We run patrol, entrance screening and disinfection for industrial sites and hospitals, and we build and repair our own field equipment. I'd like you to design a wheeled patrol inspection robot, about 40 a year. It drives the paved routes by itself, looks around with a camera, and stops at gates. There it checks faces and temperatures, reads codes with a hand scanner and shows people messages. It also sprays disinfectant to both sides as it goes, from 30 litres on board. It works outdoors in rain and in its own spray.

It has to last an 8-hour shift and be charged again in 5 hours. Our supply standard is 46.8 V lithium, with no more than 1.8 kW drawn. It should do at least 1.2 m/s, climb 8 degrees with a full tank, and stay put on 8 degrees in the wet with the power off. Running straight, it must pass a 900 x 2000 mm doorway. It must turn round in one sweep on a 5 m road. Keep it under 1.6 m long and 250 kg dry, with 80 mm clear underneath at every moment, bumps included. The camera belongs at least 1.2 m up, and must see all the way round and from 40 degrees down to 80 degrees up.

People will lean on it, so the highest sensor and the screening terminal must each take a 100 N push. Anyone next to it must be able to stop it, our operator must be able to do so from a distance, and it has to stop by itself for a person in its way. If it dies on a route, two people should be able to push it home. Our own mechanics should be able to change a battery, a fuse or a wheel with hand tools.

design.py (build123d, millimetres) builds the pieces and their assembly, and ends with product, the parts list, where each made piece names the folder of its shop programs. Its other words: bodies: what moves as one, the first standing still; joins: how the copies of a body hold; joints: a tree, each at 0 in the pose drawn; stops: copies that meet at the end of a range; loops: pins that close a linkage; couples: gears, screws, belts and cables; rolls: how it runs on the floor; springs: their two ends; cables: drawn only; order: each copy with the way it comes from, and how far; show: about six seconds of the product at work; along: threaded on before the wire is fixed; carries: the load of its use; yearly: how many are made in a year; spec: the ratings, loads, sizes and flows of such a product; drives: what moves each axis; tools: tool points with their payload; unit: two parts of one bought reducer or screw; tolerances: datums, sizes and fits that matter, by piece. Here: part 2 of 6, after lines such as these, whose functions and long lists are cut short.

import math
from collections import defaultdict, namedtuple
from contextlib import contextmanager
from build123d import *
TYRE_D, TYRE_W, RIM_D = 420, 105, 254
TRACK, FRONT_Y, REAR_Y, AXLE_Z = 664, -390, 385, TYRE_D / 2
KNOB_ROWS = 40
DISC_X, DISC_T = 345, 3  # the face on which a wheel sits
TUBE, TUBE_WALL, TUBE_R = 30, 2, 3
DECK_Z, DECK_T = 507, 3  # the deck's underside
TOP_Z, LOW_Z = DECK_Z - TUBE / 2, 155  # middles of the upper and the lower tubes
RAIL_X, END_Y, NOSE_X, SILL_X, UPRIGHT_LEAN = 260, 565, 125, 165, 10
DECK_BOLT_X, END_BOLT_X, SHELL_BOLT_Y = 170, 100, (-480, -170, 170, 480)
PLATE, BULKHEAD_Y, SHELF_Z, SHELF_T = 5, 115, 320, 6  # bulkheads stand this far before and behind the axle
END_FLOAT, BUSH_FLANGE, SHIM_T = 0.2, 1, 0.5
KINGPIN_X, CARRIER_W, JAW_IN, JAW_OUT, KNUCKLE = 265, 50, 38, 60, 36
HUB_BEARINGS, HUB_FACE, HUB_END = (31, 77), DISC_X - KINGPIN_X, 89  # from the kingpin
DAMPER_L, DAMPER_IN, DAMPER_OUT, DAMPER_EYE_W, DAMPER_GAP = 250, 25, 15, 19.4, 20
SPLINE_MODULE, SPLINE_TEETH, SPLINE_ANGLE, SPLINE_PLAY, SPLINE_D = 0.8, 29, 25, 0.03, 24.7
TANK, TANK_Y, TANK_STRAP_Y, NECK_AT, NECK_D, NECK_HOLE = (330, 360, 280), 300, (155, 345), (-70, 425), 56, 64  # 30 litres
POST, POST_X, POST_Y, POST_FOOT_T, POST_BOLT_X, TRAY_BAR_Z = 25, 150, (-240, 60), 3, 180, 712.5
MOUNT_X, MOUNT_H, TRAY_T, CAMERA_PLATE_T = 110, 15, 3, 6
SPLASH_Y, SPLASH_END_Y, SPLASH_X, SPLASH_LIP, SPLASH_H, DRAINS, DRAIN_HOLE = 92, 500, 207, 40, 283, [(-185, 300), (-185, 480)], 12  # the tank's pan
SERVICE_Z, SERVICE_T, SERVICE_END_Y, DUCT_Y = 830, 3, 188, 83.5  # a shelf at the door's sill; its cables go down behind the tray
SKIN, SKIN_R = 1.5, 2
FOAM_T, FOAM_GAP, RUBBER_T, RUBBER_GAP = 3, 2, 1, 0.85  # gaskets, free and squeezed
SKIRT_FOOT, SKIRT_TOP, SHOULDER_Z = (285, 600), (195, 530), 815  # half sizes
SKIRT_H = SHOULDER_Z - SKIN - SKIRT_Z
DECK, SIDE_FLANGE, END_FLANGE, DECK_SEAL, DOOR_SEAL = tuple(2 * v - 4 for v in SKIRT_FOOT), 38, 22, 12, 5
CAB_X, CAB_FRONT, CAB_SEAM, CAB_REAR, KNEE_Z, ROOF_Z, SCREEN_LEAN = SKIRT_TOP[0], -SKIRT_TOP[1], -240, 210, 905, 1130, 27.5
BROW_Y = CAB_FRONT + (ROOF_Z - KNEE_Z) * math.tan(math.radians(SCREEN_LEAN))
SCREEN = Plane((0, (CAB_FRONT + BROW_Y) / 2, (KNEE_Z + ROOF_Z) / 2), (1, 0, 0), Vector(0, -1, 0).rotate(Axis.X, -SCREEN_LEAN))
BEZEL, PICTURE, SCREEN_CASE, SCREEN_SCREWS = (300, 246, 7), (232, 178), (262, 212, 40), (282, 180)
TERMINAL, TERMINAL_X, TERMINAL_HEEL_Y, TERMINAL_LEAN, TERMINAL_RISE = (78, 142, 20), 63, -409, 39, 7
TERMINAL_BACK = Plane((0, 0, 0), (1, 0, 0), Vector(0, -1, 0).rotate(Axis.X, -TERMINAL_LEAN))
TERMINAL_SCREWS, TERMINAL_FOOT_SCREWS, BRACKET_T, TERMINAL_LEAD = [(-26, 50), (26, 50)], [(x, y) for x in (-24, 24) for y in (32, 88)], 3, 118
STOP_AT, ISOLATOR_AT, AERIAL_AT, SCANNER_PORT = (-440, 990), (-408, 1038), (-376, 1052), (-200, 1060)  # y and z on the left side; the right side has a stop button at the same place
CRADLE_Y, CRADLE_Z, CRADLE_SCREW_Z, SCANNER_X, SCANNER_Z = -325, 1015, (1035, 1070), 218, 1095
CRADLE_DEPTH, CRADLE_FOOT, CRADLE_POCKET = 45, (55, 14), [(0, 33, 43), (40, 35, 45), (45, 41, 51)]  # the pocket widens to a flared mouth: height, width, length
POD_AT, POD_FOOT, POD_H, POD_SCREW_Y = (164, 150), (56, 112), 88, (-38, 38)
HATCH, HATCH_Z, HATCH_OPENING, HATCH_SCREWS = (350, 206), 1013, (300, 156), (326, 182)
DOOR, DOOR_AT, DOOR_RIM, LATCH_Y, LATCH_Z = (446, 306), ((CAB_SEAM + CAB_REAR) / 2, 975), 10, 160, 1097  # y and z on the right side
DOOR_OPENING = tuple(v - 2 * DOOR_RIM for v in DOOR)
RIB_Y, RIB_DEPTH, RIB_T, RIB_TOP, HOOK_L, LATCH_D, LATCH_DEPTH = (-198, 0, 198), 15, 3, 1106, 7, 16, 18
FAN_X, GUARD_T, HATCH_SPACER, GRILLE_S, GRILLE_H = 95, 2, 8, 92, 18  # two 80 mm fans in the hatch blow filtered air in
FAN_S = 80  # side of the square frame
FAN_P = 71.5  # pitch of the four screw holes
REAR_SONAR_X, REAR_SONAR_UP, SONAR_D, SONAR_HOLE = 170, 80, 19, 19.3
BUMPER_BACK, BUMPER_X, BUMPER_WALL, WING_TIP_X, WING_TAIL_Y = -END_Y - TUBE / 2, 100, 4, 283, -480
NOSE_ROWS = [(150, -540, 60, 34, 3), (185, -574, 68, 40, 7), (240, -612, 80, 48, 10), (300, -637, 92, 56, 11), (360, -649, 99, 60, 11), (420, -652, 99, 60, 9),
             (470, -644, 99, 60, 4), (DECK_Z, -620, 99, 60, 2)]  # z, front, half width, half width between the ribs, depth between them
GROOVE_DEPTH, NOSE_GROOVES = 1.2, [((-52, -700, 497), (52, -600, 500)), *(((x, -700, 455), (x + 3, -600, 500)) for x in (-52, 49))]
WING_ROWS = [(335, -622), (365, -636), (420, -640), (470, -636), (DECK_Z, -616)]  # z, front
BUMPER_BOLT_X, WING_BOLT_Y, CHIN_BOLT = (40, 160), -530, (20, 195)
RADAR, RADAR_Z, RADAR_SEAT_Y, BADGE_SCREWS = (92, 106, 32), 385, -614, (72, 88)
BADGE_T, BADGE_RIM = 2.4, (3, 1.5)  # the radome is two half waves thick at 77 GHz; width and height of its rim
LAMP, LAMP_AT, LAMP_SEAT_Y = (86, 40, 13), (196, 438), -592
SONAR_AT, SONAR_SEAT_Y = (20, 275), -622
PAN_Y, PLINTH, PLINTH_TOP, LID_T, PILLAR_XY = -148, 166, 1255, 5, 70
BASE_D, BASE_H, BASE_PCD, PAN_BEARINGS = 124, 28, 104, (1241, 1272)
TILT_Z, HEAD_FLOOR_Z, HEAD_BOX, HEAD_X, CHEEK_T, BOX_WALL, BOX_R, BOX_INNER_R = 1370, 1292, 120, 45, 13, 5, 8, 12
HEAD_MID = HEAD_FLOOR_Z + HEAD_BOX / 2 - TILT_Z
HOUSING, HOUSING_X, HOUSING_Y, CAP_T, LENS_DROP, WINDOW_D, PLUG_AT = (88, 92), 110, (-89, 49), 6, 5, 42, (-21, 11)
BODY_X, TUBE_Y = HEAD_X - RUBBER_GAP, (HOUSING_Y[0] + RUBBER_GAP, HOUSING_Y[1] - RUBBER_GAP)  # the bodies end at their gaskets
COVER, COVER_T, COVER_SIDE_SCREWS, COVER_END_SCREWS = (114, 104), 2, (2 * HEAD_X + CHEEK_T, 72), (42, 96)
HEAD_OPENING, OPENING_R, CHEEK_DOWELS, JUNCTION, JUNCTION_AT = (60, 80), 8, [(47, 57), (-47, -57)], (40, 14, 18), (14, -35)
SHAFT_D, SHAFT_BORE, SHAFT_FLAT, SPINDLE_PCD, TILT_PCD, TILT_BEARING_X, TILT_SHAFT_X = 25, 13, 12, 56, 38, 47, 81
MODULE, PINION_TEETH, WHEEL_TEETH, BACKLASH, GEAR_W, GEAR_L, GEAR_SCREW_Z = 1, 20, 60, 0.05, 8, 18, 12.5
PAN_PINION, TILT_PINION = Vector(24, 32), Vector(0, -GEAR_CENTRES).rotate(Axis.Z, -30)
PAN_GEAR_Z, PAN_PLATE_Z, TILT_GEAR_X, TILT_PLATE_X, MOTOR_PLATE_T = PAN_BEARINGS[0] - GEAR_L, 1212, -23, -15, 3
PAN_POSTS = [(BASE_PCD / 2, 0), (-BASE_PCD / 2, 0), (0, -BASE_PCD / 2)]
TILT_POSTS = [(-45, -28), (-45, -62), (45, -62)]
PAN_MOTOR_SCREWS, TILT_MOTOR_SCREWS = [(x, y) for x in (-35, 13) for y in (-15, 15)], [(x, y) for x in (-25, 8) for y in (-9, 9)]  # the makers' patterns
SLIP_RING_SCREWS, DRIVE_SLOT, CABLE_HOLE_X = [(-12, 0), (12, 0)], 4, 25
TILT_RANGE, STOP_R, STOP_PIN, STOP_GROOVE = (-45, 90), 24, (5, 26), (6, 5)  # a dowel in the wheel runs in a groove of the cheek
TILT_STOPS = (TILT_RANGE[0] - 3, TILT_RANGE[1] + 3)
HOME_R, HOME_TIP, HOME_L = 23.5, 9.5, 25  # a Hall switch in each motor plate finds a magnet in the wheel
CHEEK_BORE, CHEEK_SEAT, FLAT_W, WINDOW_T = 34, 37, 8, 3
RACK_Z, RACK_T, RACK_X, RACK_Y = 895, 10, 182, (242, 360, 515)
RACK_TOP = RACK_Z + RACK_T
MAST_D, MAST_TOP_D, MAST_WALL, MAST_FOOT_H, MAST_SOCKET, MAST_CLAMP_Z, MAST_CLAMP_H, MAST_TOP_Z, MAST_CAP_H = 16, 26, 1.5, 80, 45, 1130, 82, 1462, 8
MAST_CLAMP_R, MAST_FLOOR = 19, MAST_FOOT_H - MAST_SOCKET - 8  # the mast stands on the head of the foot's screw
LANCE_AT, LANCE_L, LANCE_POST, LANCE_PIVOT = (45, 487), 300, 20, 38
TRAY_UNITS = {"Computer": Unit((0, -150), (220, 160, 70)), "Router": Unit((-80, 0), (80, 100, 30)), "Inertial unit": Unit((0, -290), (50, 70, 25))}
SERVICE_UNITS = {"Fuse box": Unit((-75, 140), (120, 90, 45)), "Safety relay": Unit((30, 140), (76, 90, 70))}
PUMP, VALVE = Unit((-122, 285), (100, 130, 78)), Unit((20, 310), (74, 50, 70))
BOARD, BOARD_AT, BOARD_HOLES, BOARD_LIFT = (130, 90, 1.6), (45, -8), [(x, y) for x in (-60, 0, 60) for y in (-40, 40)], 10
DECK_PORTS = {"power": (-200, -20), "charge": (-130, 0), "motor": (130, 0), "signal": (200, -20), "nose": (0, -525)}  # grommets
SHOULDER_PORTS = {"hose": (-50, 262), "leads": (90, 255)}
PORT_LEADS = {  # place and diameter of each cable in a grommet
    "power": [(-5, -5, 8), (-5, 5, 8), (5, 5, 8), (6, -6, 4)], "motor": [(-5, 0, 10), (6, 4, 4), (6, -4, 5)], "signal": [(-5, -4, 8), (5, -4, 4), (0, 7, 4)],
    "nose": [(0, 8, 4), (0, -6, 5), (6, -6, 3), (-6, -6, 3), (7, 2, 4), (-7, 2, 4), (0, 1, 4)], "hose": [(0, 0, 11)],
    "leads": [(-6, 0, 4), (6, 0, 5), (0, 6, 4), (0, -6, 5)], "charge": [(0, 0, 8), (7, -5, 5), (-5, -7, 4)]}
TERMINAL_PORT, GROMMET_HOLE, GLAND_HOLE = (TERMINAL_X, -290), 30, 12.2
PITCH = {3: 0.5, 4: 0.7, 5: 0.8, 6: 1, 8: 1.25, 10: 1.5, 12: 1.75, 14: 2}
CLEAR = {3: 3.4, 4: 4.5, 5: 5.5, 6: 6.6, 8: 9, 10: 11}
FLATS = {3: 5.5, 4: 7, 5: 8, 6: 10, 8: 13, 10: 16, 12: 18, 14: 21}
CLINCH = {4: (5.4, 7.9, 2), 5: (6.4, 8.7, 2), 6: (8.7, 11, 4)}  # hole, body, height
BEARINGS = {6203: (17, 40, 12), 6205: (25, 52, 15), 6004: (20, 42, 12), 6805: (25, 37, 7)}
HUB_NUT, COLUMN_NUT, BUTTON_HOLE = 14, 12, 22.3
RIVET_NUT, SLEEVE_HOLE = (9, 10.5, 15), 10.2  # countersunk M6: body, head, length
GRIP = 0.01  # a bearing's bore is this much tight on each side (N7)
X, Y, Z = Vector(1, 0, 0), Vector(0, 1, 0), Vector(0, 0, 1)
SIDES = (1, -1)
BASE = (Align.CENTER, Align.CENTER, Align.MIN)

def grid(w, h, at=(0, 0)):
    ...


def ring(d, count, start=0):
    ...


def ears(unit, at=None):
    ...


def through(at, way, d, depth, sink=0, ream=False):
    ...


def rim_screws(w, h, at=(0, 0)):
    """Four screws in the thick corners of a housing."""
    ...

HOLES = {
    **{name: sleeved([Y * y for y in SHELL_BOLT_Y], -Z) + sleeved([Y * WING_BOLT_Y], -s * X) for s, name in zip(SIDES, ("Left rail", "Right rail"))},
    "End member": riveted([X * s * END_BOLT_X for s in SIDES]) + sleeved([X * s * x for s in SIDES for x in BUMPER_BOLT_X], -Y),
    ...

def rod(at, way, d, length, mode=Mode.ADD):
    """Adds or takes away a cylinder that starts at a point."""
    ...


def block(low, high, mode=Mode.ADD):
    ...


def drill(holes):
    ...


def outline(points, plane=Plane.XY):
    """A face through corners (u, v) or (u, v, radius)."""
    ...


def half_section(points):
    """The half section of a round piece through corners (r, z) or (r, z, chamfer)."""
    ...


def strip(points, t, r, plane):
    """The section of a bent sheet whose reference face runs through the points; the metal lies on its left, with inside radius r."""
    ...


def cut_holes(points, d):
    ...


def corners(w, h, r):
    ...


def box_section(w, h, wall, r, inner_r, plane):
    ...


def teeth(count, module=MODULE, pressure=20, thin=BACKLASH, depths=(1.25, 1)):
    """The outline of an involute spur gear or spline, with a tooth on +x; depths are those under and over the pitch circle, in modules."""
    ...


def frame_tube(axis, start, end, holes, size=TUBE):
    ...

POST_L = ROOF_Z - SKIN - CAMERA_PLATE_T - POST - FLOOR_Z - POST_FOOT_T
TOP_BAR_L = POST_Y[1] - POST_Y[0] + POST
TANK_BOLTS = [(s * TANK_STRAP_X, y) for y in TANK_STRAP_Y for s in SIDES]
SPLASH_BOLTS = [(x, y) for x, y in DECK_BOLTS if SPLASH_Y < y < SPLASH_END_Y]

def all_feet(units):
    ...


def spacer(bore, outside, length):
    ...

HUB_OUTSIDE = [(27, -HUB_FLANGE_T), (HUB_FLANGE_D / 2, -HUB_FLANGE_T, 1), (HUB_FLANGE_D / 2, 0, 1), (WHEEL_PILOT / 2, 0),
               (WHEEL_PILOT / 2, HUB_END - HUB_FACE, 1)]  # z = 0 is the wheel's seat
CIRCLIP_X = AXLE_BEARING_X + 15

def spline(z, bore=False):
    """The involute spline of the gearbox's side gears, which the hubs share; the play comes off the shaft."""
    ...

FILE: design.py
def rear_hub_blank():
    nose, r = CIRCLIP_X - DISC_X, SPLINE_MODULE * (SPLINE_TEETH - 2) / 2
    with BuildPart() as hub:
        revolve(half_section([(16, nose, 0.5), (16, nose + 13), (27, nose + 13, 1), *HUB_OUTSIDE, (r, HUB_END - HUB_FACE, 1), (r, nose, 1)]), Axis.Z)
    return hub.part


def make_rear_hub():
    with BuildPart() as hub:
        add(rear_hub_blank())
        extrude(spline(CIRCLIP_X - DISC_X, bore=True), KINGPIN_X + HUB_END - CIRCLIP_X, dir=Z, mode=Mode.SUBTRACT)
        drill(HOLES["hub"])
    return hub.part


# ---------------------------------------------------------------- Bumper, drawn in place
def nose_section(z, front, half, inner, dip, wall=0):
    f, back = front + wall * (1.6 if z < 250 else 1.15), -522 + 3 * wall
    side = [(inner - 5 + wall / 2, f + dip, 3), (inner + 3 + wall / 2, f, 3), (half - 9 - wall / 2, f, 5), (half - wall, f + 8, 5), (half - wall, back)]
    return outline(side + [(-p[0], *p[1:]) for p in side[::-1]], Plane.XY.offset(z))


def make_bumper_nose():
    (w, h, _), (bolt_x, bolt_z), bulkhead_face = RADAR, CHIN_BOLT, FRONT_Y - BULKHEAD_Y - PLATE / 2
    with BuildPart() as nose:
        loft([nose_section(*row) for row in NOSE_ROWS])  # printed in three pieces
        with BuildPart(mode=Mode.SUBTRACT):
            loft([nose_section(*row, BUMPER_WALL) for row in NOSE_ROWS])
            block((-120, -700, NOSE_ROWS[0][0] + BUMPER_WALL), (120, -400, DECK_Z - BUMPER_WALL), Mode.INTERSECT)
            block((-w / 2 - 13, -700, RADAR_Z - h / 2 - 25), (w / 2 + 13, RADAR_SEAT_Y + BUMPER_WALL, RADAR_Z + h / 2 + 9), Mode.SUBTRACT)
            for s in SIDES:
                rod((s * BUMPER_BOLT_X[0], BUMPER_BACK, TOP_Z), -Y, 18, 80, Mode.SUBTRACT)
        extrude(outline([(BUMPER_BACK, DECK_Z + 5), (BUMPER_BACK, 360, 60), (-522, 250), (-500, 250), (-500, DECK_Z + 5)], Plane.YZ), 120, both=True,
                mode=Mode.SUBTRACT)
        extrude(outline([(x, z, 6) for x, z in ((-w / 2 - 9, RADAR_Z - h / 2 - 5), (w / 2 + 9, RADAR_Z - h / 2 - 5), (w / 2 + 9, RADAR_Z + h / 2 + 5),
                                                (-w / 2 - 9, RADAR_Z + h / 2 + 5))], Plane.XZ.offset(-RADAR_SEAT_Y)), 60, mode=Mode.SUBTRACT)
        sill = RADAR_Z - h / 2 - 5
        extrude(outline([(RADAR_SEAT_Y, sill), (RADAR_SEAT_Y - 30, sill), (RADAR_SEAT_Y - 30, sill - 30)], Plane.YZ), w / 2 + 3, both=True,
                mode=Mode.SUBTRACT)  # the window's sill slopes
        with BuildPart(mode=Mode.SUBTRACT):  # a groove frames the panel over the window
            for low, high in NOSE_GROOVES:
                block(low, high)
            loft([nose_section(*row, GROOVE_DEPTH) for row in NOSE_ROWS], mode=Mode.SUBTRACT)
        for s in SIDES:
            rod((s * bolt_x, bulkhead_face, bolt_z), -Y, 20, 66)
            rod((s * SONAR_AT[0], SONAR_SEAT_Y, SONAR_AT[1]), Y, SONAR_D + 8, 16)
        drill([through((s * bolt_x, bulkhead_face, bolt_z), -Y, CLEAR[6], 10) for s in SIDES] + [through((s * bolt_x, bulkhead_face - 10, bolt_z), -Y, 12.5, 90)
                for s in SIDES])
        drill([through((s * SONAR_AT[0], SONAR_SEAT_Y, SONAR_AT[1]), way, d, 25) for s in SIDES for way, d in ((Y, SONAR_HOLE), (-Y, SONAR_D + 5))])
        drill([through((s * BUMPER_BOLT_X[0], BUMPER_BACK, TOP_Z), -Y, 7, 13) for s in SIDES])  # heat-set inserts
        drill([through((x, RADAR_SEAT_Y, z), Y, CLEAR[4], BUMPER_WALL) for x, z in grid(*BADGE_SCREWS, (0, RADAR_Z))] + [through((0, RADAR_SEAT_Y, RADAR_Z), Y,
                20, BUMPER_WALL)])
        for s in SIDES:
            dimple = Vector(s * 78, -646.5, 440)  # one in each rib, with a pad behind it
            rod(dimple - Y, Y, 18, BUMPER_WALL + 1)
            rod(dimple, -Y, 10, 10, Mode.SUBTRACT)
    return nose.part


def wing_section(z, front, wall=0):
    x, back = WING_TIP_X - 2.2 * wall, WING_TAIL_Y + wall
    return outline([(BUMPER_X + wall, back), (BUMPER_X + wall, front + wall), (190, front + 7 + wall, 200), (x, front + 36 + wall, 34 - 2 * wall), (x, back)],
                   Plane.XY.offset(z))


def wing(side):
    (lamp_x, lamp_z), rail_face = LAMP_AT, RAIL_X + TUBE / 2
    front_view = Plane.XZ.offset(700)
    with BuildPart() as shell:
        loft([wing_section(*row) for row in WING_ROWS])
        extrude(outline([(90, 336), (190, 356, 150), (290, 402), (290, 300), (90, 300)], front_view), -300, mode=Mode.SUBTRACT)
        with BuildPart(mode=Mode.SUBTRACT):
            loft([wing_section(*row, BUMPER_WALL) for row in WING_ROWS])
            extrude(outline([(90, 341), (189, 361, 150), (290, 407), (290, DECK_Z - BUMPER_WALL), (90, DECK_Z - BUMPER_WALL)], front_view), -300,
                    mode=Mode.INTERSECT)
            extrude(outline([(98, 360), (192, 379), (292, 422), (292, 479), (98, 475)], front_view), -(700 + LAMP_SEAT_Y + BUMPER_WALL), mode=Mode.SUBTRACT)
            rod((BUMPER_BOLT_X[1], BUMPER_BACK, TOP_Z), -Y, 18, 80, Mode.SUBTRACT)
        block((0, BUMPER_BACK, 300), (rail_face, -400, 600), Mode.SUBTRACT)
        loft([outline([(108, 364 + lift, 5), (190, 383 + lift, 80), (270 - lift, 418 + lift / 2, 12), (272 - lift, 473 - lift / 3, 10),
                       (108, 469 - lift / 3, 5)], Plane.XZ.offset(-y)) for y, lift in ((-650, 0), (LAMP_SEAT_Y, 12))], mode=Mode.SUBTRACT)  # lamp pocket
        rod((200, FRONT_Y, AXLE_Z + DAMPER_IN), X, TYRE_D + 60, 100, Mode.SUBTRACT)  # wheel arch
        drill([through((BUMPER_BOLT_X[1], BUMPER_BACK, TOP_Z), -Y, 7, 13), through((rail_face, WING_BOLT_Y, TOP_Z), X, CLEAR[6], 10)])
        drill([through((lamp_x + x, LAMP_SEAT_Y, lamp_z), Y, d, BUMPER_WALL) for x, d in ((-30, CLEAR[4]), (0, 12), (30, CLEAR[4]))])
        if side < 0:
            mirror(about=Plane.YZ, mode=Mode.REPLACE)
    return shell.part


def make_left_wing():
    return wing(1)


def make_right_wing():
    return wing(-1)


def make_badge_plate():
    """The radar's radome: bare plastic, without metallic paint."""
    (w, h), (rim, rise) = (v - 2 for v in RADAR[:2]), BADGE_RIM
    with BuildPart() as plate:
        slab(w, h, 6, 0, BADGE_T + rise)
        slab(w - 2 * rim, h - 2 * rim, 6 - rim, BADGE_T, rise, Mode.SUBTRACT)
        drill([through((x, y, 0), Z, CLEAR[4], BADGE_T) for x, y in grid(*BADGE_SCREWS)])
    return plate.part


REAR_RADAR_Y = END_Y + TUBE / 2 + BRACKET_T


def make_radar_bracket():
    """Hangs from the rear end member; the origin is the radar's middle."""
    half, low, hang = RADAR[0] / 2 + 4, -RADAR[1] / 2, TOP_Z - RADAR_Z
    with BuildPart() as plate:
        with BuildSketch():
            add(outline([(-half, low, 6), (half, low, 6), (half, hang + 12, 6), (-half, hang + 12, 6)]))
            cut_holes([(0, 0)], 20)
            cut_holes(grid(*BADGE_SCREWS), CLEAR[4])
            cut_holes([(s * BUMPER_BOLT_X[0], hang) for s in SIDES], CLEAR[6])
        extrude(amount=BRACKET_T)
    return plate.part


# ---------------------------------------------------------------- Shell
# Its seams are welded all along and dressed; before coating, the edges of its openings and flanges are broken by hand, by EDGE_BREAK
def skirt_face(run):
    """The outer face of a skirt panel whose foot runs along x and which leans toward +y."""
    return Plane((0, 0, 0), X, (0, -SKIRT_H, run))


SIDE_RUN, END_RUN = (a - b for a, b in zip(SKIRT_FOOT, SKIRT_TOP))


def skirt_panel(run, half, top, lap, flange, holes):
    """Its flange is mitred at both ends; the mitres and the corners are welded shut."""
    slant, foot = math.hypot(run, SKIRT_H), half - lap
    start = (SKIN_R + SKIN) * math.tan(math.pi / 4 + math.atan2(run, SKIRT_H) / 2)  # where the bend ends
    low, leg = foot - (half - top) * start / slant, (start + 1) / slant
    with BuildPart() as panel:
        extrude(strip([(run * leg, SKIRT_H * leg), (0, 0), (flange, 0)], SKIN, SKIN_R, Plane.YZ), half - 5.5, both=True)
        for s in SIDES:
            split(bisect_by=Plane((s * half, 0, 0), z_dir=(-s, -1, 0)))
        extrude(outline([(-low, start), (low, start), (top - lap, slant), (lap - top, slant)], skirt_face(run)), -SKIN)
        drill(holes)
    return panel.part


def make_skirt_side():
    lap = SKIN * math.hypot(END_RUN, SKIRT_H) / SKIRT_H  # the end panels cover its edges
    holes = [through((y, SKIRT_FOOT[0] - RAIL_X, 0), Z, CLINCH[6][0], SKIN) for y in SHELL_BOLT_Y]
    return skirt_panel(SIDE_RUN, SKIRT_FOOT[1], SKIRT_TOP[1], lap, SIDE_FLANGE, holes)


def make_skirt_front():
    return skirt_panel(END_RUN, SKIRT_FOOT[0], SKIRT_TOP[0], 0, END_FLANGE, [])


def make_skirt_rear():
    face = skirt_face(END_RUN)
    holes = [through(face.from_local_coords((x, REAR_SONAR_UP)), -face.z_dir, d, SKIN) for x, d in ((-REAR_SONAR_X, SONAR_HOLE), (0, BUTTON_HOLE),
            (REAR_SONAR_X, SONAR_HOLE))]  # sonars and charging socket
    return skirt_panel(END_RUN, SKIRT_FOOT[0], SKIRT_TOP[0], 0, END_FLANGE, holes)


RACK_POSTS = [(s * RACK_X, y) for y in RACK_Y for s in SIDES]


def make_shoulder_plate():
    with BuildPart() as plate:
        with BuildSketch():
            Rectangle(2 * SKIRT_TOP[0], 2 * SKIRT_TOP[1])
            with Locations((0, (CAB_FRONT + CAB_REAR) / 2)):
                RectangleRounded(2 * CAB_X - 30, CAB_REAR - CAB_FRONT - 30, 15, mode=Mode.SUBTRACT)
            cut_holes(RACK_POSTS, CLEAR[8])
            cut_holes(ears(PUMP) + ears(VALVE), CLINCH[4][0])
            cut_holes(SHOULDER_PORTS.values(), GROMMET_HOLE)
            cut_holes([NECK_AT], NECK_HOLE)
        extrude(amount=SKIN)
    return plate.part


CONSOLE_LINE = [(CAB_SEAM, ROOF_Z), (BROW_Y, ROOF_Z), (CAB_FRONT, KNEE_Z), (CAB_FRONT, SHOULDER_Z)]
CAB_LINE = [(CAB_REAR, SHOULDER_Z), (CAB_REAR, ROOF_Z), (CAB_SEAM, ROOF_Z)]
HATCH_BOLTS = [(x * HATCH_SCREWS[0] / 2, y * HATCH_SCREWS[1] / 2) for x in (-1, -0.5, 0, 0.5, 1) for y in (-1, 0, 1) if y or abs(x) == 1]
PILLARS = grid(2 * PILLAR_XY, 2 * PILLAR_XY, (0, PAN_Y))
POD_SCREWS = [(s * POD_AT[0], POD_AT[1] + y) for s in SIDES for y in POD_SCREW_Y]


def roof_holes(points, d):
    return [through((x, y, ROOF_Z), -Z, d, SKIN) for x, y in points]


def make_console():
    with BuildPart() as panel:
        extrude(strip(CONSOLE_LINE, SKIN, SKIN_R, Plane.YZ), CAB_X - SKIN, both=True)
        with BuildSketch(SCREEN):
            RectangleRounded(SCREEN_CASE[0] + 2, SCREEN_CASE[1] + 2, 3)
            with Locations(*grid(*SCREEN_SCREWS)):
                Circle(CLEAR[4] / 2)
        extrude(amount=-SKIN, mode=Mode.SUBTRACT)
        drill(roof_holes([(TERMINAL_X + x, TERMINAL_HEEL_Y + y) for x, y in TERMINAL_FOOT_SCREWS], CLEAR[4]) + roof_holes([TERMINAL_PORT], GLAND_HOLE))
    return panel.part


def make_cab_roof():
    with BuildPart() as panel:
        extrude(strip(CAB_LINE, SKIN, SKIN_R, Plane.YZ), CAB_X - SKIN, both=True)
        with BuildSketch(Plane((0, CAB_REAR, HATCH_Z), X, -Y)):
            RectangleRounded(*HATCH_OPENING, 12)
            with Locations(*HATCH_BOLTS):
                Circle(CLINCH[4][0] / 2)
        extrude(amount=SKIN, mode=Mode.SUBTRACT)
        drill(roof_holes(PILLARS, CLEAR[6]) + roof_holes([(0, PAN_Y)], 100) + roof_holes(POD_SCREWS, CLEAR[4]) + roof_holes([(s * POD_AT[0], POD_AT[1])
                for s in SIDES], 12))
    return panel.part


def side_panel(line, holes, door=False):
    rim = [line[0], *((*p, SKIN_R + SKIN) for p in line[1:-1]), line[-1], (CAB_SEAM, SHOULDER_Z)]
    with BuildPart() as panel:
        with BuildSketch():
            add(outline(rim))
            for at, d in holes:
                cut_holes([at], d)
            if door:
                with Locations(DOOR_AT):
                    RectangleRounded(*DOOR_OPENING, 12, mode=Mode.SUBTRACT)
        extrude(amount=SKIN)
    return panel.part


def make_console_left():
    return side_panel(CONSOLE_LINE, [(STOP_AT, BUTTON_HOLE), (ISOLATOR_AT, BUTTON_HOLE), (AERIAL_AT, 6.5),
                                     *(((CRADLE_Y, z), CLEAR[4]) for z in CRADLE_SCREW_Z)])


def make_console_right():
    return side_panel(CONSOLE_LINE, [(STOP_AT, BUTTON_HOLE)])


def make_cab_left():
    return side_panel(CAB_LINE, [(SCANNER_PORT, GLAND_HOLE)])


def make_cab_right():
    return side_panel(CAB_LINE, [], door=True)


LATCHES, DOOR_SILL = [(DOOR_AT[0] - s * LATCH_Y, LATCH_Z - DOOR_AT[1]) for s in SIDES], DOOR_AT[1] - DOOR_OPENING[1] / 2


HOLES["Side door"] = [through((x, y, SKIN), -Z, LATCH_D + 0.3, SKIN) for x, y in LATCHES]


def side_door_blank():
    with BuildPart() as door:
        with BuildSketch():
            RectangleRounded(*DOOR, 4)
            cut_holes(LATCHES, CLEAR[6])  # pilot holes
        extrude(amount=SKIN)
    return door.part


def make_side_door():
    """Hooks over the opening's lower edge and is latched above; it opens the way to the tray, the display and the fuses."""
    with BuildPart() as door:
        add(side_door_blank())
        drill(HOLES["Side door"])
    return door.part


def make_door_rib():
    wall, top = FOAM_GAP + SKIN, RIB_TOP - DOOR_SILL
    with BuildPart() as rib:
        extrude(outline([(0, 0), (wall, 0), (wall, 3 - HOOK_L), (wall + 2, -HOOK_L), (RIB_DEPTH, -HOOK_L, 4), (RIB_DEPTH, top, 4), (0, top)],
                        Plane.XY.offset(-RIB_T / 2)), RIB_T)
    return rib.part


def make_door_bar():
    half = LATCH_Y - 32
    with BuildPart() as bar:
        extrude(outline([(0, -half), (RIB_DEPTH, -half, 4), (RIB_DEPTH, half, 4), (0, half)]), RIB_T)
    return bar.part


def gasket(outside, r, inside, inner_r, t, holes=(), d=0):
    with BuildPart() as frame:
        with BuildSketch():
            RectangleRounded(*outside, r)
            RectangleRounded(*inside, inner_r, mode=Mode.SUBTRACT)
            if holes:
                cut_holes(holes, d)
        extrude(amount=t)
    return frame.part


def make_door_gasket():
    """Narrow, so that the latches squeeze it with a thumb's force."""
    outside = tuple(v - 4 for v in DOOR)
    return gasket(outside, 7, tuple(v - 2 * DOOR_SEAL for v in outside), 2, FOAM_T)


def make_plinth_gasket():
    return gasket((PLINTH, PLINTH), SKIN_R + SKIN, (PLINTH - 12, PLINTH - 12), 2, FOAM_T)


PLINTH_H = PLINTH_TOP - LID_T - FOAM_GAP - ROOF_Z


def make_plinth_half():
    half = PLINTH / 2
    with BuildPart() as panel:
        extrude(strip([(-half, 0), (-half, -half), (half, -half), (half, 0)], SKIN, SKIN_R, Plane.XY), PLINTH_H)
    return panel.part


def make_plinth_lid():
    with BuildPart() as plate:
        with BuildSketch():
            RectangleRounded(PLINTH, PLINTH, SKIN_R + SKIN)
            Circle(26.1, mode=Mode.SUBTRACT)
            cut_holes(ring(BASE_PCD, 4), CLEAR[5])
        extrude(amount=LID_T)
        drill(HOLES["Plinth lid"])
    return plate.part


def make_hatch():
    with BuildPart() as plate:
        with BuildSketch():
            RectangleRounded(*HATCH, 10)
            cut_holes(HATCH_BOLTS + [p for s in SIDES for p in grid(FAN_P, FAN_P, (s * FAN_X, 0))], CLEAR[4])
            cut_holes([(0, 0)], BUTTON_HOLE)
            cut_holes([(s * FAN_X, 0) for s in SIDES], FAN_S - 4)
        extrude(amount=SKIN)
    return plate.part


def make_hatch_gasket():
    return gasket(HATCH, 10, HATCH_OPENING, 12, FOAM_T, HATCH_BOLTS, HATCH_SPACER)


def make_terminal_bracket():
    up, reach = TERMINAL_BACK.y_dir, 80
    with BuildPart() as bracket:
        extrude(strip([(up.Y * reach, up.Z * reach), (0, 0), (100, 0)], BRACKET_T, BRACKET_T, Plane.YZ), 35, both=True)
        drill([through(TERMINAL_BACK.from_local_coords(p), -TERMINAL_BACK.z_dir, CLEAR[4], BRACKET_T) for p in TERMINAL_SCREWS] + [through((x, y, 0), Z,
                CLINCH[4][0], BRACKET_T) for x, y in TERMINAL_FOOT_SCREWS])
    return bracket.part


POD_CAMERA_Z, POD_CAMERA_Y = 50, 42


def make_roof_pod():
    """Hood of a camera that looks astern."""
    w, l = POD_FOOT
    level = lambda z, half, front, back, r: outline([(-half, front, r), (half, front, r), (half, back, r), (-half, back, r)], Plane.XY.offset(z))
    with BuildPart() as pod:
        loft([level(0, w / 2, -l / 2, l / 2, 4), level(POD_H, 19, -26, 18, 4)])
        loft([level(0, w / 2 - 3, -l / 2 + 3.5, l / 2 - 3.5, 2), level(POD_H - 3, 16, -24, 16, 2)], mode=Mode.SUBTRACT)
        for y in POD_SCREW_Y:
            block((-w / 2 + 2.5, y - 7, 0), (w / 2 - 2.5, y + 7, 12))
        rod((0, POD_CAMERA_Y, POD_CAMERA_Z), -Y, SONAR_D + 8, 18)
        drill([through((0, y, 0), Z, 5, 12) for y in POD_SCREW_Y] + [through((0, POD_CAMERA_Y, POD_CAMERA_Z), -Y, SONAR_HOLE, 25)])
    return pod.part


def make_scanner_cradle():
    """The origin lies on the console's side, under the pocket; a foot rests on the roof."""
    middle, floor, roof = SCANNER_X - CAB_X, SCANNER_Z - CRADLE_Z, ROOF_Z - CRADLE_Z
    top = floor + CRADLE_DEPTH
    with BuildPart() as cradle:
        extrude(outline([(-36, 0, 5), (12, 0, 5), (28, floor - 8, 10), (28, top), (-27, top), (-27, 162, 3), (-36, 162, 3)], Plane.YZ), 2 * middle - 2)
        extrude(outline([(1, roof), (-CRADLE_FOOT[0], roof), (-CRADLE_FOOT[0], roof + 6, 3), (1, roof + CRADLE_FOOT[1] - 4)], Plane.XZ.offset(36)), -CRADLE_FOOT[1])
        loft([Pos(middle - 1, 1, floor + z) * outline(corners(w, l, 10)) for z, w, l in CRADLE_POCKET], ruled=True, mode=Mode.SUBTRACT)
        block((12, -31, 5), (2 * middle - 7, 7, floor - 5), Mode.SUBTRACT)
        block((0, -31, 5), (12, -12, floor - 5), Mode.SUBTRACT)
        drill([through((0, 0, z - CRADLE_Z), X, 5, 12) for z in CRADLE_SCREW_Z])  # heat-set inserts
    return cradle.part


# ---------------------------------------------------------------- Inner frame
def make_frame_post():
    return frame_tube(Z, 0, POST_L, HOLES["Frame post"], POST)


def make_frame_bar():
    return frame_tube(X, -POST_X + POST / 2, POST_X - POST / 2, HOLES["Frame bar"], POST)


def make_frame_top_bar():
    return frame_tube(Y, -TOP_BAR_L / 2, TOP_BAR_L / 2, [], POST)


def make_post_foot():
    with BuildPart() as plate:
        with BuildSketch():
            with Locations((12, 0)):
                RectangleRounded(62, 38, 4)
            cut_holes([(POST_BOLT_X - POST_X, 0)], CLEAR[6])
        extrude(amount=POST_FOOT_T)
    return plate.part


def make_camera_plate():
    with BuildPart() as plate:
        with BuildSketch():
            RectangleRounded(2 * POST_X + 10, PLINTH, 5)
            Circle(50, mode=Mode.SUBTRACT)
        extrude(amount=CAMERA_PLATE_T)
        drill(HOLES["Camera plate"])
    return plate.part


MOUNTS = [(s * MOUNT_X, y) for s in SIDES for y in POST_Y]
BOARD_POSTS = [(BOARD_AT[0] + x, BOARD_AT[1] + y) for x, y in BOARD_HOLES]


def make_electronics_tray():
    with BuildPart() as plate:
        with BuildSketch():
            add(outline([(-130, -325, 8), (130, -325, 8), (130, 75, 8), (-130, 75, 8)]))
            cut_holes(MOUNTS, CLEAR[6])
            cut_holes(all_feet(TRAY_UNITS), CLINCH[5][0])
            cut_holes(BOARD_POSTS, CLEAR[3])
        extrude(amount=TRAY_T)
    return plate.part


def make_service_shelf():
    """Welded to the rear posts; it carries the fuses and the safety relay just inside the side door."""
    half = [(POST_X - POST / 2, DUCT_Y + 6.5, 4), (POST_X - POST / 2, POST_Y[1] + POST / 2), (POST_X + POST / 2, POST_Y[1] + POST / 2),
            (POST_X + POST / 2, SERVICE_END_Y, 10)]
    with BuildPart() as plate:
        with BuildSketch():
            add(outline(half + [(-p[0], *p[1:]) for p in half[::-1]]))
            cut_holes(all_feet(SERVICE_UNITS), CLINCH[5][0])
        extrude(amount=SERVICE_T)
    return plate.part


def make_splash_wall():
    """A pan under the tank, with a high front wall; its corners are welded shut, and it drains through the deck."""
    bend, length = SKIN + SKIN_R, SPLASH_END_Y - SPLASH_Y
    half = SPLASH_X - bend - 1
    with BuildPart() as pan:
        extrude(strip([(0, SPLASH_LIP), (0, 0), (length, 0), (length, SPLASH_LIP)], SKIN, SKIN_R, Plane.YZ), half, both=True)
        extrude(strip([(-SPLASH_X, SPLASH_LIP), (-SPLASH_X, 0), (SPLASH_X, 0), (SPLASH_X, SPLASH_LIP)], SKIN, SKIN_R, Plane.XZ.offset(-bend - 1)),
                length - 2 * (bend + 1), dir=Y)
        extrude(outline([(-half, SPLASH_LIP), (half, SPLASH_LIP), (CAB_X - 5, SPLASH_H, 8), (5 - CAB_X, SPLASH_H, 8)], Plane.XZ), SKIN, dir=Y)
        drill([through((x, y - SPLASH_Y, 0), Z, d, SKIN) for points, d in ((SPLASH_BOLTS + TANK_BOLTS, CLEAR[6]), (DRAINS, DRAIN_HOLE)) for x, y in points])
    return pan.part


def make_interface_board():
    with BuildPart() as board:
        with BuildSketch():
            Rectangle(*BOARD[:2])
            cut_holes(BOARD_HOLES, 3.2)
        extrude(amount=BOARD[2])
    return board.part


# ---------------------------------------------------------------- Camera head
def make_pan_base():
    (low, high), r = (z - PLINTH_TOP for z in PAN_BEARINGS), 18.5 - GRIP
    with BuildPart() as base:
        revolve(half_section([(r, low, 0.5), (26, low, 1), (26, 0), (BASE_D / 2, 0, 0.5), (BASE_D / 2, BASE_H, 4), (r, BASE_H, 0.5), (r, high), (17, high),
                              (17, low + 7), (r, low + 7)]), Axis.Z)  # 6805 seats
        drill(HOLES["Pan base"])
    return base.part


def make_pan_spacer():
    return spacer(SHAFT_D + 0.2, 29, PAN_BEARINGS[1] - PAN_BEARINGS[0] - 7)


def make_pan_spindle():
    """z = 0 is the face that carries the head."""
    seat, foot = PAN_BEARINGS[1] + 7 - HEAD_FLOOR_Z, PAN_GEAR_Z - HEAD_FLOOR_Z
    with BuildPart() as spindle:
        revolve(half_section([(SHAFT_BORE / 2, foot, 0.5), (SHAFT_D / 2, foot, 0.5), (SHAFT_D / 2, seat), (14.2, seat), (15, seat + 1), (15, -6), (36, -6, 0.5),
                              (36, 0, 0.5), (9.98, 0), (9.98, 4, 0.5), (SHAFT_BORE / 2, 4, 1)]), Axis.Z)
        block((SHAFT_FLAT, -8, foot + GEAR_SCREW_Z - FLAT_W / 2), (15, 8, foot + GEAR_SCREW_Z + FLAT_W / 2), Mode.SUBTRACT)
        block((-DRIVE_SLOT / 2, -15, foot), (DRIVE_SLOT / 2, 15, foot + DRIVE_SLOT), Mode.SUBTRACT)  # drives the slip ring's rotor
        drill(HOLES["Pan spindle"])
    return spindle.part


def make_gear_wheel():
    with BuildPart() as gear:
        extrude(teeth(WHEEL_TEETH), GEAR_W, dir=Z)
        revolve(half_section([(0, GEAR_W), (19, GEAR_W), (19, GEAR_L - 1, 0.5), (14.2, GEAR_L - 1), (14.2, GEAR_L), (0, GEAR_L)]), Axis.Z)
        drill([through((0, 0, 0), Z, SHAFT_D + 0.02, GEAR_L, sink=SHAFT_D + 1), *HOLES["Gear wheel"]])
    return gear.part


def pinion(bore):
    with BuildPart() as gear:
        extrude(teeth(PINION_TEETH), GEAR_W + 1, dir=Z)
        rod((0, 0, 0), -Z, 17, 7)
        drill([through((0, 0, -7), Z, bore, GEAR_W + 8, sink=bore + 0.8), *HOLES["pinion"]])
    return gear.part


def make_pan_pinion():
    return pinion(8)


def make_tilt_pinion():
    return pinion(6)


def make_pan_motor_plate():
    with BuildPart() as plate:
        with BuildSketch():
            add(outline([(-61, -12, 8), (-8, -61, 8), (8, -61, 8), (61, -12, 8), (61, 20, 8), (46, 56, 6), (-20, 56, 6), (-61, 12, 8)]))
            cut_holes(PAN_POSTS, CLEAR[5])
            cut_holes([PAN_PINION + Vector(p) for p in PAN_MOTOR_SCREWS], CLEAR[4])
            cut_holes([PAN_PINION], 13.2)
            cut_holes([(0, 0)], 14)
            SlotOverall(21, DRIVE_SLOT + 2, rotation=90, mode=Mode.SUBTRACT)  # lets the rotor's lugs through
            cut_holes(SLIP_RING_SCREWS, CLEAR[3])
            cut_holes([(HOME_R, 0)], CLEAR[5])
        extrude(amount=MOTOR_PLATE_T)
    return plate.part

def make_tilt_motor_plate():
    with BuildPart() as plate:
        with BuildSketch():
            add(outline([(-52, -69, 5), (52, -69, 5), (52, -55, 4), (12, -18, 6), (-15, -18, 2), (-15, 8, 5), (-32, 8, 5), (-52, -18, 5)]))
            cut_holes([(-HOME_R, 0)], CLEAR[5])
            cut_holes(TILT_POSTS, CLEAR[4])
            cut_holes([TILT_PINION - Vector(p) for p in TILT_MOTOR_SCREWS], CLEAR[3])
            cut_holes([TILT_PINION], 10.2)
        extrude(amount=MOTOR_PLATE_T)
    return plate.part


def make_head_body():
    """Open in front and behind, where the leads are plugged in before the covers go on."""
    with BuildPart() as body:
        extrude(box_section(HEAD_BOX, HEAD_BOX, BOX_WALL, BOX_R, BOX_INNER_R, Plane.YZ), BODY_X, both=True)
        extrude(outline(corners(*HEAD_OPENING, OPENING_R), Plane.XZ), HEAD_BOX, both=True, mode=Mode.SUBTRACT)
        drill(HOLES["Head body"])
    return body.part


COVER_SCREWS = grid(*COVER_SIDE_SCREWS) + grid(*COVER_END_SCREWS)


def make_head_cover():
    with BuildPart() as cover:
        with BuildSketch():
            RectangleRounded(*COVER, 4)
            cut_holes(COVER_SCREWS, CLEAR[3])
        extrude(amount=COVER_T)
    return cover.part


def make_cover_gasket():
    return gasket(COVER, 4, (2 * BODY_X, HEAD_OPENING[1] + 6), OPENING_R, RUBBER_T, COVER_SCREWS, 3.2)


def box_gasket(w, h, dowels=()):
    return gasket((w, h), BOX_R, (w - 2 * BOX_WALL, h - 2 * BOX_WALL), BOX_INNER_R, RUBBER_T, [*rim_screws(w, h), *dowels], 3.2)


def make_head_gasket():
    return box_gasket(HEAD_BOX, HEAD_BOX, CHEEK_DOWELS)


def make_housing_gasket():
    return box_gasket(*HOUSING)


def stop_groove():
    """Start, middle and end of the groove's centre line; the dowel meets its round ends at the tilt's stops."""
    slack = math.degrees((STOP_GROOVE[0] - STOP_PIN[0]) / 2 / STOP_R)
    return [Vector(-STOP_R, 0).rotate(Axis.Z, turn) for turn in (TILT_STOPS[0] + slack, 0, TILT_STOPS[1] - slack)]


def make_head_cheek():
    with BuildPart() as cheek:
        with BuildSketch(), Locations((0, HEAD_MID)):
            RectangleRounded(HEAD_BOX, HEAD_BOX, BOX_R)
        extrude(amount=CHEEK_T)
        with BuildSketch():
            SlotArc(Edge.make_three_point_arc(*stop_groove()), STOP_GROOVE[0])
        extrude(amount=STOP_GROOVE[1], dir=Z, mode=Mode.SUBTRACT)
        drill([through((0, 0, 0), Z, CHEEK_BORE, CHEEK_T), through((0, 0, CHEEK_T), -Z, CHEEK_SEAT - 2 * GRIP, CHEEK_T - (TILT_BEARING_X - HEAD_X) - 0.01,
                sink=CHEEK_SEAT + 0.8), *HOLES["Head cheek"]])  # 6805 seat
    return cheek.part


TILT_HUB_X = HOUSING_X - HOUSING[0] / 2 + BOX_WALL
TILT_FLATS = (-TILT_HUB_X - 5, TILT_GEAR_X - GEAR_SCREW_Z, TILT_HUB_X + 5)


def make_tilt_shaft():
    with BuildPart() as shaft:
        revolve(half_section([(SHAFT_BORE / 2, -TILT_SHAFT_X, 1), (SHAFT_D / 2, -TILT_SHAFT_X, 0.5), (SHAFT_D / 2, TILT_SHAFT_X, 0.5),
                              (SHAFT_BORE / 2, TILT_SHAFT_X, 1)]), Axis.Z)
        for x in TILT_FLATS:
            block((SHAFT_FLAT, -8, -x - FLAT_W / 2), (15, 8, -x + FLAT_W / 2), Mode.SUBTRACT)
        drill(HOLES["Tilt shaft"])
    return shaft.part


def make_tilt_hub():
    """z = 0 lies against the inside of the housing's wall; the nose bears on the bearing and runs in the seal."""
    nose, r = TILT_BEARING_X + 7 - TILT_HUB_X, SHAFT_D / 2 + 0.01
    with BuildPart() as hub:
        revolve(half_section([(r, nose, 0.4), (14.2, nose), (15, nose + 1), (15, 0), (24, 0, 0.3), (24, 10, 0.3), (r, 10, 0.4)]), Axis.Z)
        drill(HOLES["Tilt hub"])
    return hub.part


def housing(name):
    with BuildPart() as tube:
        extrude(box_section(*HOUSING, BOX_WALL, BOX_R, BOX_INNER_R, Plane.XZ.offset(-TUBE_Y[1])), TUBE_Y[1] - TUBE_Y[0], dir=-Y)
        drill(HOLES[name])
    return tube.part


def make_left_housing():
    return housing("Left housing")


def make_right_housing():
    return housing("Right housing")


def housing_cap(name, window):
    with BuildPart() as cap:
        with BuildSketch():
            RectangleRounded(*HOUSING, BOX_R)
        extrude(amount=CAP_T)
        if window:
            drill([through((0, -LENS_DROP, 0), Z, WINDOW_D - 6, CAP_T), through((0, -LENS_DROP, CAP_T), -Z, WINDOW_D + 0.2, WINDOW_T - 0.01)])
        drill(HOLES[name])
    return cap.part


def make_housing_back():
    return housing_cap("Housing back", False)


def make_day_camera_front():
    return housing_cap("Day camera front", True)


def make_thermal_camera_front():
    return housing_cap("Thermal camera front", True)


# ---------------------------------------------------------------- Rack, masts and lance posts
LANCE_POSTS = [(s * LANCE_AT[0], LANCE_AT[1]) for s in SIDES]
HOLES["Rack plate"] = [through((x, y, RACK_T), -Z, CLEAR[8], RACK_T) for x, y in RACK_POSTS + LANCE_POSTS]


def make_rack_plate():
    """Spreads a push on a mast over all six posts."""
    x, front, back = RACK_X + 13, RACK_Y[0] - 13, RACK_Y[2] + 15
    with BuildPart() as plate:
        with BuildSketch():
            add(outline([(-x, front, 10), (x, front, 10), (x, back, 10), (-x, back, 10)]))
            add(outline([(26 - x, front + 22, 15), (x - 26, front + 22, 15), (x - 26, LANCE_AT[1] - 22, 15), (26 - x, LANCE_AT[1] - 22, 15)]),
                mode=Mode.SUBTRACT)
        extrude(amount=RACK_T)
        drill(HOLES["Rack plate"])
    return plate.part


def make_rack_post():
    with BuildPart() as post:
        revolve(half_section([(0, 0), (7, 0, 0.4), (7, RACK_Z - SHOULDER_Z, 0.4), (0, RACK_Z - SHOULDER_Z)]), Axis.Z)
        drill(HOLES["Rack post"])
    return post.part


def make_mast_foot():
    bore, r = CLEAR[8] / 2, MAST_D / 2 + 0.1
    with BuildPart() as foot:
        revolve(half_section([(bore, 0), (15, 0, 1), (15, MAST_FOOT_H, 2), (r, MAST_FOOT_H, 0.5), (r, MAST_FLOOR), (bore, MAST_FLOOR)]), Axis.Z)
        drill(HOLES["Mast foot"])
    return foot.part


MAST_ROD_Z = (RACK_TOP + MAST_FOOT_H - MAST_SOCKET, MAST_CLAMP_Z + 40)
MAST_TOP_TUBE_Z = (MAST_CLAMP_Z + MAST_CLAMP_H - 30, MAST_TOP_Z)


def make_mast_clamp():
    low, high, r, big = MAST_ROD_Z[1] - MAST_CLAMP_Z, MAST_TOP_TUBE_Z[0] - MAST_CLAMP_Z, MAST_D / 2 + 0.1, MAST_TOP_D / 2 + 0.1
    with BuildPart() as clamp:
        revolve(half_section([(r, 0, 0.5), (MAST_CLAMP_R, 0, 5), (MAST_CLAMP_R, MAST_CLAMP_H, 1), (big, MAST_CLAMP_H, 0.5), (big, high), (6, high), (6, low),
                              (r, low)]), Axis.Z)
        drill(HOLES["Mast clamp"])
    return clamp.part


def make_mast_rod():
    with BuildPart() as bar:
        Cylinder(MAST_D / 2, MAST_ROD_Z[1] - MAST_ROD_Z[0], align=BASE)
    return bar.part


def make_mast_top_tube():
    with BuildPart() as tube:
        with BuildSketch():
            Circle(MAST_TOP_D / 2)
            Circle(MAST_TOP_D / 2 - MAST_WALL, mode=Mode.SUBTRACT)
        extrude(amount=MAST_TOP_TUBE_Z[1] - MAST_TOP_TUBE_Z[0])
    return tube.part


def make_mast_cap():
    r = MAST_TOP_D / 2
    with BuildPart() as cap:
        revolve(half_section([(0, -20), (r - MAST_WALL - 0.1, -20, 1), (r - MAST_WALL - 0.1, 0), (r, 0), (r, MAST_CAP_H, 1), (0, MAST_CAP_H)]), Axis.Z)
        drill(HOLES["Mast cap"])
    return cap.part


def make_lance_post():
    with BuildPart() as post:
        Box(LANCE_POST, LANCE_POST, LANCE_PIVOT + 12, align=BASE)
        drill(HOLES["Lance post"])
    return post.part


# ---------------------------------------------------------------- Bought: fasteners, bearings and seals
def turned(*sections):
    with BuildPart() as piece:
        for points in sections:
            revolve(half_section(points), Axis.Z)
    return piece.part


def hexagon(flats, z, height, mode=Mode.ADD):
    extrude(outline(ring(flats / math.cos(math.pi / 6), 6), Plane.XY.offset(z)), height, mode=mode)


def socket_screw(head, key, depth):
    with BuildPart() as screw:
        revolve(half_section(head), Axis.Z)
        hexagon(key, max(p[1] for p in head), -depth, Mode.SUBTRACT)
    return screw.part


def shank(d, length, top=0):
    return [(0, -length), (d / 2, -length, 0.1 * d), (d / 2, top)]


def make_cap_screw(d, length):
    r = {3: 2.75, 4: 3.5, 5: 4.25, 6: 5, 8: 6.5}[d]
    return socket_screw([*shank(d, length), (r, 0), (r, d, 0.1 * d), (0, d)], 0.78 * d, 0.55 * d)


def make_button_screw(d, length):
    r, h = {3: 2.85, 4: 3.8, 5: 4.75, 6: 5.25, 8: 7}[d], 0.55 * d
    return socket_screw([*shank(d, length), (r, 0), (r, 0.15 * h), (0.85 * r, 0.55 * h), (0.45 * r, h), (0, h)], 0.62 * d, 0.6 * h)


def make_sunk_screw(d, length):
    return socket_screw([*shank(d, length, -0.62 * d), (1.12 * d, 0), (0, 0)], 0.65 * d, 0.4 * d)


def make_set_screw(d, length):
    return socket_screw([*shank(d, length), (0, 0)], d / 2, d / 2)


def make_hex_bolt(d, length):
    with BuildPart() as bolt:
        revolve(half_section([*shank(d, length), (0, 0)]), Axis.Z)
        hexagon(FLATS[d], 0, 0.65 * d)
    return bolt.part


SHOULDER_SCREW = {10: (8, 13, 2.8, 16, 7), 12: (10, 16, 3.4, 18, 9), 16: (12, 18, 4, 24, 10)}  # ISO 7379: thread, its length, neck, head, its height


def make_shoulder_screw(d, length):
    """The shoulder ends at z = 0."""
    m, thread, neck, head, high = SHOULDER_SCREW[d]
    core, r = m / 2 - 0.7 * PITCH[m], d / 2 - 0.015
    return socket_screw([*shank(m, thread, -neck), (core, -neck), (core, 0), (r, 0, 0.03 * d), (r, length - 2), (0.47 * d, length - 2), (0.47 * d, length),
                         (head / 2, length),
                         (head / 2, length + high, 0.04 * head), (0, length + high)], d / 2, 0.6 * high)


def make_thumb_screw():
    return turned([*shank(6, 12), (9, 0, 1), (9, 10, 2), (0, 10)])


NUT_H = {4: (3.2, 5), 6: (5.2, 7), 8: (6.8, 9.2), 10: (8.4, 11.4), 12: (10.8, 14.4), 14: (12.8, 17)}
WASHER = {6: (6.4, 12, 1.6), 8: (8.4, 16, 1.6), 10: (10.5, 20, 2), 12: (13, 24, 2.5), 14: (15, 28, 2.5)}


def make_lock_nut(d):
    with BuildPart() as nut:
        hexagon(FLATS[d], 0, NUT_H[d][0])
        Cone(0.48 * FLATS[d], 0.42 * FLATS[d], NUT_H[d][1], align=BASE)
        rod((0, 0, 0), Z, d, NUT_H[d][1], Mode.SUBTRACT)
    return nut.part


def make_thin_nut(d):
    with BuildPart() as nut:
        hexagon(FLATS[d], 0, {5: 2.5, 6: 3.2, 8: 4}[d])
        rod((0, 0, 0), Z, d, d, Mode.SUBTRACT)
    return nut.part


def annulus(bore, outside, z0, z1, edge=0):
    return [(bore / 2, z0), (outside / 2, z0), (outside / 2, z1), (bore / 2, z1)] if not edge else [(r / 2, z, edge) for r,
            z in ((bore, z0), (outside, z0), (outside, z1), (bore, z1))]


def make_washer(d):
    return turned(annulus(*WASHER[d][:2], 0, WASHER[d][2]))


def make_thick_washer():
    return turned(annulus(15, 36, 0, 5))


def make_shim_ring():
    return turned(annulus(16.05, 22, 0, SHIM_T))


def make_hatch_spacer():
    """Lies in the gasket and sets its squeeze."""
    return turned(annulus(4.3, HATCH_SPACER, 0, FOAM_GAP))


def make_motor_spacer():
    return turned(annulus(5.3, 10, 0, PLINTH_TOP - LID_T - PAN_PLATE_Z - MOTOR_PLATE_T))


def make_crush_sleeve(length):
    return turned(annulus(6.4, 10, -length, 0))


def make_cable_bush():
    return turned(annulus(8, 9.9, -5, 0), annulus(8, 12, 0, 1))


def make_clinch_nut(d):
    return turned(annulus(d, CLINCH[d][1], 0, CLINCH[d][2]), annulus(d, CLINCH[d][0], -0.9, 0))


def make_clinch_stud(d, length):
    """Flush with the sheet's far face at z = 0."""
    return turned([(0, 0), (d / 2, 0), (d / 2, length, 0.45), (0, length)])


def make_rivet_nut():
    """Its head lies flush at z = 0; drawn before its neck folds behind the wall."""
    body, head, length = RIVET_NUT
    return turned([(3.6, 0), (head / 2, 0), (body / 2, (body - head) / 2), (body / 2, -length, 0.4), (3, -length), (3, -7), (3.6, -7)])


def make_dowel(d, length):
    return turned([(0, 0), (d / 2, 0, 0.1 * d), (d / 2, length, 0.1 * d), (0, length)])


def make_insert(d):
    return turned(annulus(d, d + 1, -d - 4, 0))


def make_standoff(d, length):
    """Stands on z = 0, with its stud below."""
    with BuildPart() as post:
        hexagon(FLATS[d], 0, length)
        rod((0, 0, 0), -Z, d, STUD_L[d])
        rod((0, 0, length), -Z, d, min(2.5 * d, length - 3), Mode.SUBTRACT)
    return post.part


STUD_L = {4: 8, 6: 10}


def make_board_standoff():
    with BuildPart() as post:
        hexagon(FLATS[3], 0, BOARD_LIFT)
        rod((0, 0, 0), Z, 3, BOARD_LIFT, Mode.SUBTRACT)
    return post.part


def make_key(w, length):
    with BuildPart() as key:
        with BuildSketch(Plane((0, 0, 0), Z, X)):
            SlotOverall(length, w)
        extrude(amount=w)
    return key.part


def make_bush(d):
    length, flange = {12: (15, 20), 16: (17, 24)}[d]
    return turned([(d / 2, BUSH_FLANGE), (flange / 2, BUSH_FLANGE), (flange / 2, 0), (d / 2 + 1, 0), (d / 2 + 1, BUSH_FLANGE - length, 0.5),
                   (d / 2, BUSH_FLANGE - length)])


def make_inner_ring(number):
    d, big, w = BEARINGS[number]
    return turned(annulus(d, d + 0.32 * (big - d), 0, w, 0.3))


def make_outer_ring(number):
    d, big, w = BEARINGS[number]
    return turned(annulus(d + 0.36 * (big - d), big, 0, w, 0.3))


def lip_seal(d, big, w):
    return turned([(d / 2, 0.4 * w), (d / 2 + 1, 0.4 * w), (d / 2 + 1.5, w - 1), (big / 2 - 1, w - 1), (big / 2 - 1, 0), (big / 2, 0), (big / 2, w),
                   (d / 2 + 0.6, w)])


def make_axle_seal():
    return lip_seal(32, 52, 6.8)


def make_head_seal():
    return lip_seal(30, 37, 4)


def make_circlip():
    with BuildPart() as clip:
        revolve(half_section(annulus(46.5, 55, 0, 2)), Axis.Z, 335)
    return clip.part


def grommet(hole, bore, panel, lip=1.2):
    r = hole / 2
    with BuildPart() as rubber:
        revolve(outline([(bore / 2, 2, 0.4), (r + 2, 2, 0.8), (r + 2, 0, 0.8), (r, 0), (r, -panel), (r + lip, -panel, 0.4 * lip),
                         (r + lip, -panel - 2, 0.4 * lip), (bore / 2, -panel - 2, 0.4)], Plane.XZ), Axis.Z)
    return rubber.part


def make_port_grommet(name):
    """Its membrane is pierced for each cable, and grips it."""
    with BuildPart() as rubber:
        add(grommet(GROMMET_HOLE, 24, DECK_T if name in DECK_PORTS else SKIN))
        rod((0, 0, 0.5), Z, 26, 1.5)
        drill([through((x, y, 0.5), Z, d + 0.2 * (name != "hose"), 1.5) for x, y, d in PORT_LEADS[name]])
    return rubber.part


def make_cable_gland():
    with BuildPart() as gland:
        revolve(half_section([(0, -7), (6, -7, 0.7), (6, 0), (7.4, 0), (7.4, 1), (6.2, 1), (6.2, 13), (7.2, 13), (7.2, 21, 3), (0, 21)]), Axis.Z)
        hexagon(15, 1, 4)
        hexagon(15, 6, 7.5)
        drill([through((0, 0, -7), Z, 7.8, 14), through((0, 0, 0), Z, 5.2, 21)])
    return gland.part


def make_gland_nut():
    with BuildPart() as nut:
        hexagon(18, -SKIN, -5)
        rod((0, 0, 0), -Z, 12, 7, Mode.SUBTRACT)
    return nut.part


def make_latch_body():
    return turned([(4.05, -12), (LATCH_D / 2, -12, 0.5), (LATCH_D / 2, 0), (11, 0), (11, 3, 1), (4.05, 3)])


def make_latch_nut():
    with BuildPart() as nut:
        hexagon(20, -SKIN, -4)
        rod((0, 0, 0), -Z, LATCH_D, 7, Mode.SUBTRACT)
    return nut.part


def make_latch_handle():
    """Hangs down when shut."""
    with BuildPart() as handle:
        revolve(half_section([*shank(6, LATCH_DEPTH, -12), (4, -12), (4, 3), (8, 3), (8, 11, 1.5), (0, 11)]), Axis.Z)
        extrude(outline([(-7, 0), (-5, -48, 4), (5, -48, 4), (7, 0)], Plane.XY.offset(6)), 5)
    return handle.part


def make_latch_tongue():
    """Cranked; it rides up behind the opening's upper edge and draws the door onto its gasket, and its stud keeps the door on its hooks."""
    wall = -2 * SKIN - FOAM_GAP
    with BuildPart() as tongue:
        extrude(outline([(-8, -12), (-8, -LATCH_DEPTH), (15, -LATCH_DEPTH), (22, wall - 3), (30, wall - 3), (30, wall), (13, wall), (13, -12)], Plane.YZ), 8,
                both=True)
        for s in SIDES:  # ramps of 14 degrees
            extrude(outline([(s * 2, wall), (s * 8, wall), (s * 8, wall - 1.5)], Plane.XZ), 40, both=True, mode=Mode.SUBTRACT)
        rod((0, DOOR_OPENING[1] / 2 - LATCHES[0][1] - 3.9, wall - 2), Z, 7, 4.5)
        rod((0, 0, -12), -Z, 6, 6, Mode.SUBTRACT)
    return tongue.part


def make_lead_grommet():
    return grommet(12, 8, SKIN, 0.8)


def make_drain_grommet():
    """Its spout ends under the deck."""
    with BuildPart() as rubber:
        add(grommet(DRAIN_HOLE, 7, SKIN, 0.8))
        rod(-Z * SKIN, -Z, DRAIN_HOLE - 1, 10)
        rod(Z * 3, -Z, 8, 16, Mode.SUBTRACT)
    return rubber.part


def make_neck_grommet():
    """Grips the tank's neck."""
    return grommet(NECK_HOLE, NECK_D - 0.4, SKIN)


def make_rubber_mount():
    return turned([(0, 6), (3, 6), (3, 0), (10, 0), (10, MOUNT_H), (3, MOUNT_H), (3, MOUNT_H - 6), (0, MOUNT_H - 6)])


# ---------------------------------------------------------------- Bought: running gear
def make_tyre():
    r, seat, half = TYRE_D / 2, RIM_D / 2, TYRE_W / 2

    def casing(crown, wide, toe):
        side = [(seat + 13, toe + 2), (seat + 40, wide), (crown - 12, wide - 9), (crown, 0)]
        arch = Edge.make_spline([Vector(p) for p in side + [(x, -y) for x, y in side[-2::-1]]])
        heel = Wire.make_polygon([(seat + 13, -toe - 2), (seat + 13, -toe), (seat, -toe), (seat, toe), (seat + 13, toe), (seat + 13, toe + 2)], close=False)
        return Solid.revolve(Plane.XZ * Face(Wire([arch, *heel.edges()])), 360, Axis.Z)

    def knob(turn, section, length, skew):
        return Rot(0, 0, turn) * (Rot(skew, 0, 0) * Solid.extrude(outline(section, Plane.XZ.offset(length / 2)), Y * length))

    step = 360 / KNOB_ROWS
    middle = [(r - 14, 2), (r - 0.2, 3), (r - 1.5, 21), (r - 16, 22)]
    shoulder = [(r - 18, 26), (r - 2.5, 27), (r - 9, 45), (r - 26, half), (r - 30, half - 10)]
    flip = lambda section: [(x, -z) for x, z in section]
    with BuildPart() as tyre:
        add(casing(r - 8, half - 0.5, 37.5))
        add([knob(step * (k + shift), *form) for k in range(KNOB_ROWS) for shift, form in ((0, (middle, 20, 18)), (0.5, (flip(middle), 20, 18)),
                (0.55, (shoulder, 20, 0)), (0.05, (flip(shoulder), 20, 0)))])
        revolve(outline([(seat - 1, -27), (seat + 38, -43, 25), (r - 15, -32, 22), (r - 15, 32, 22), (seat + 38, 43, 25), (seat - 1, 27)], Plane.XZ), Axis.Z,
                mode=Mode.SUBTRACT)
    return tyre.part
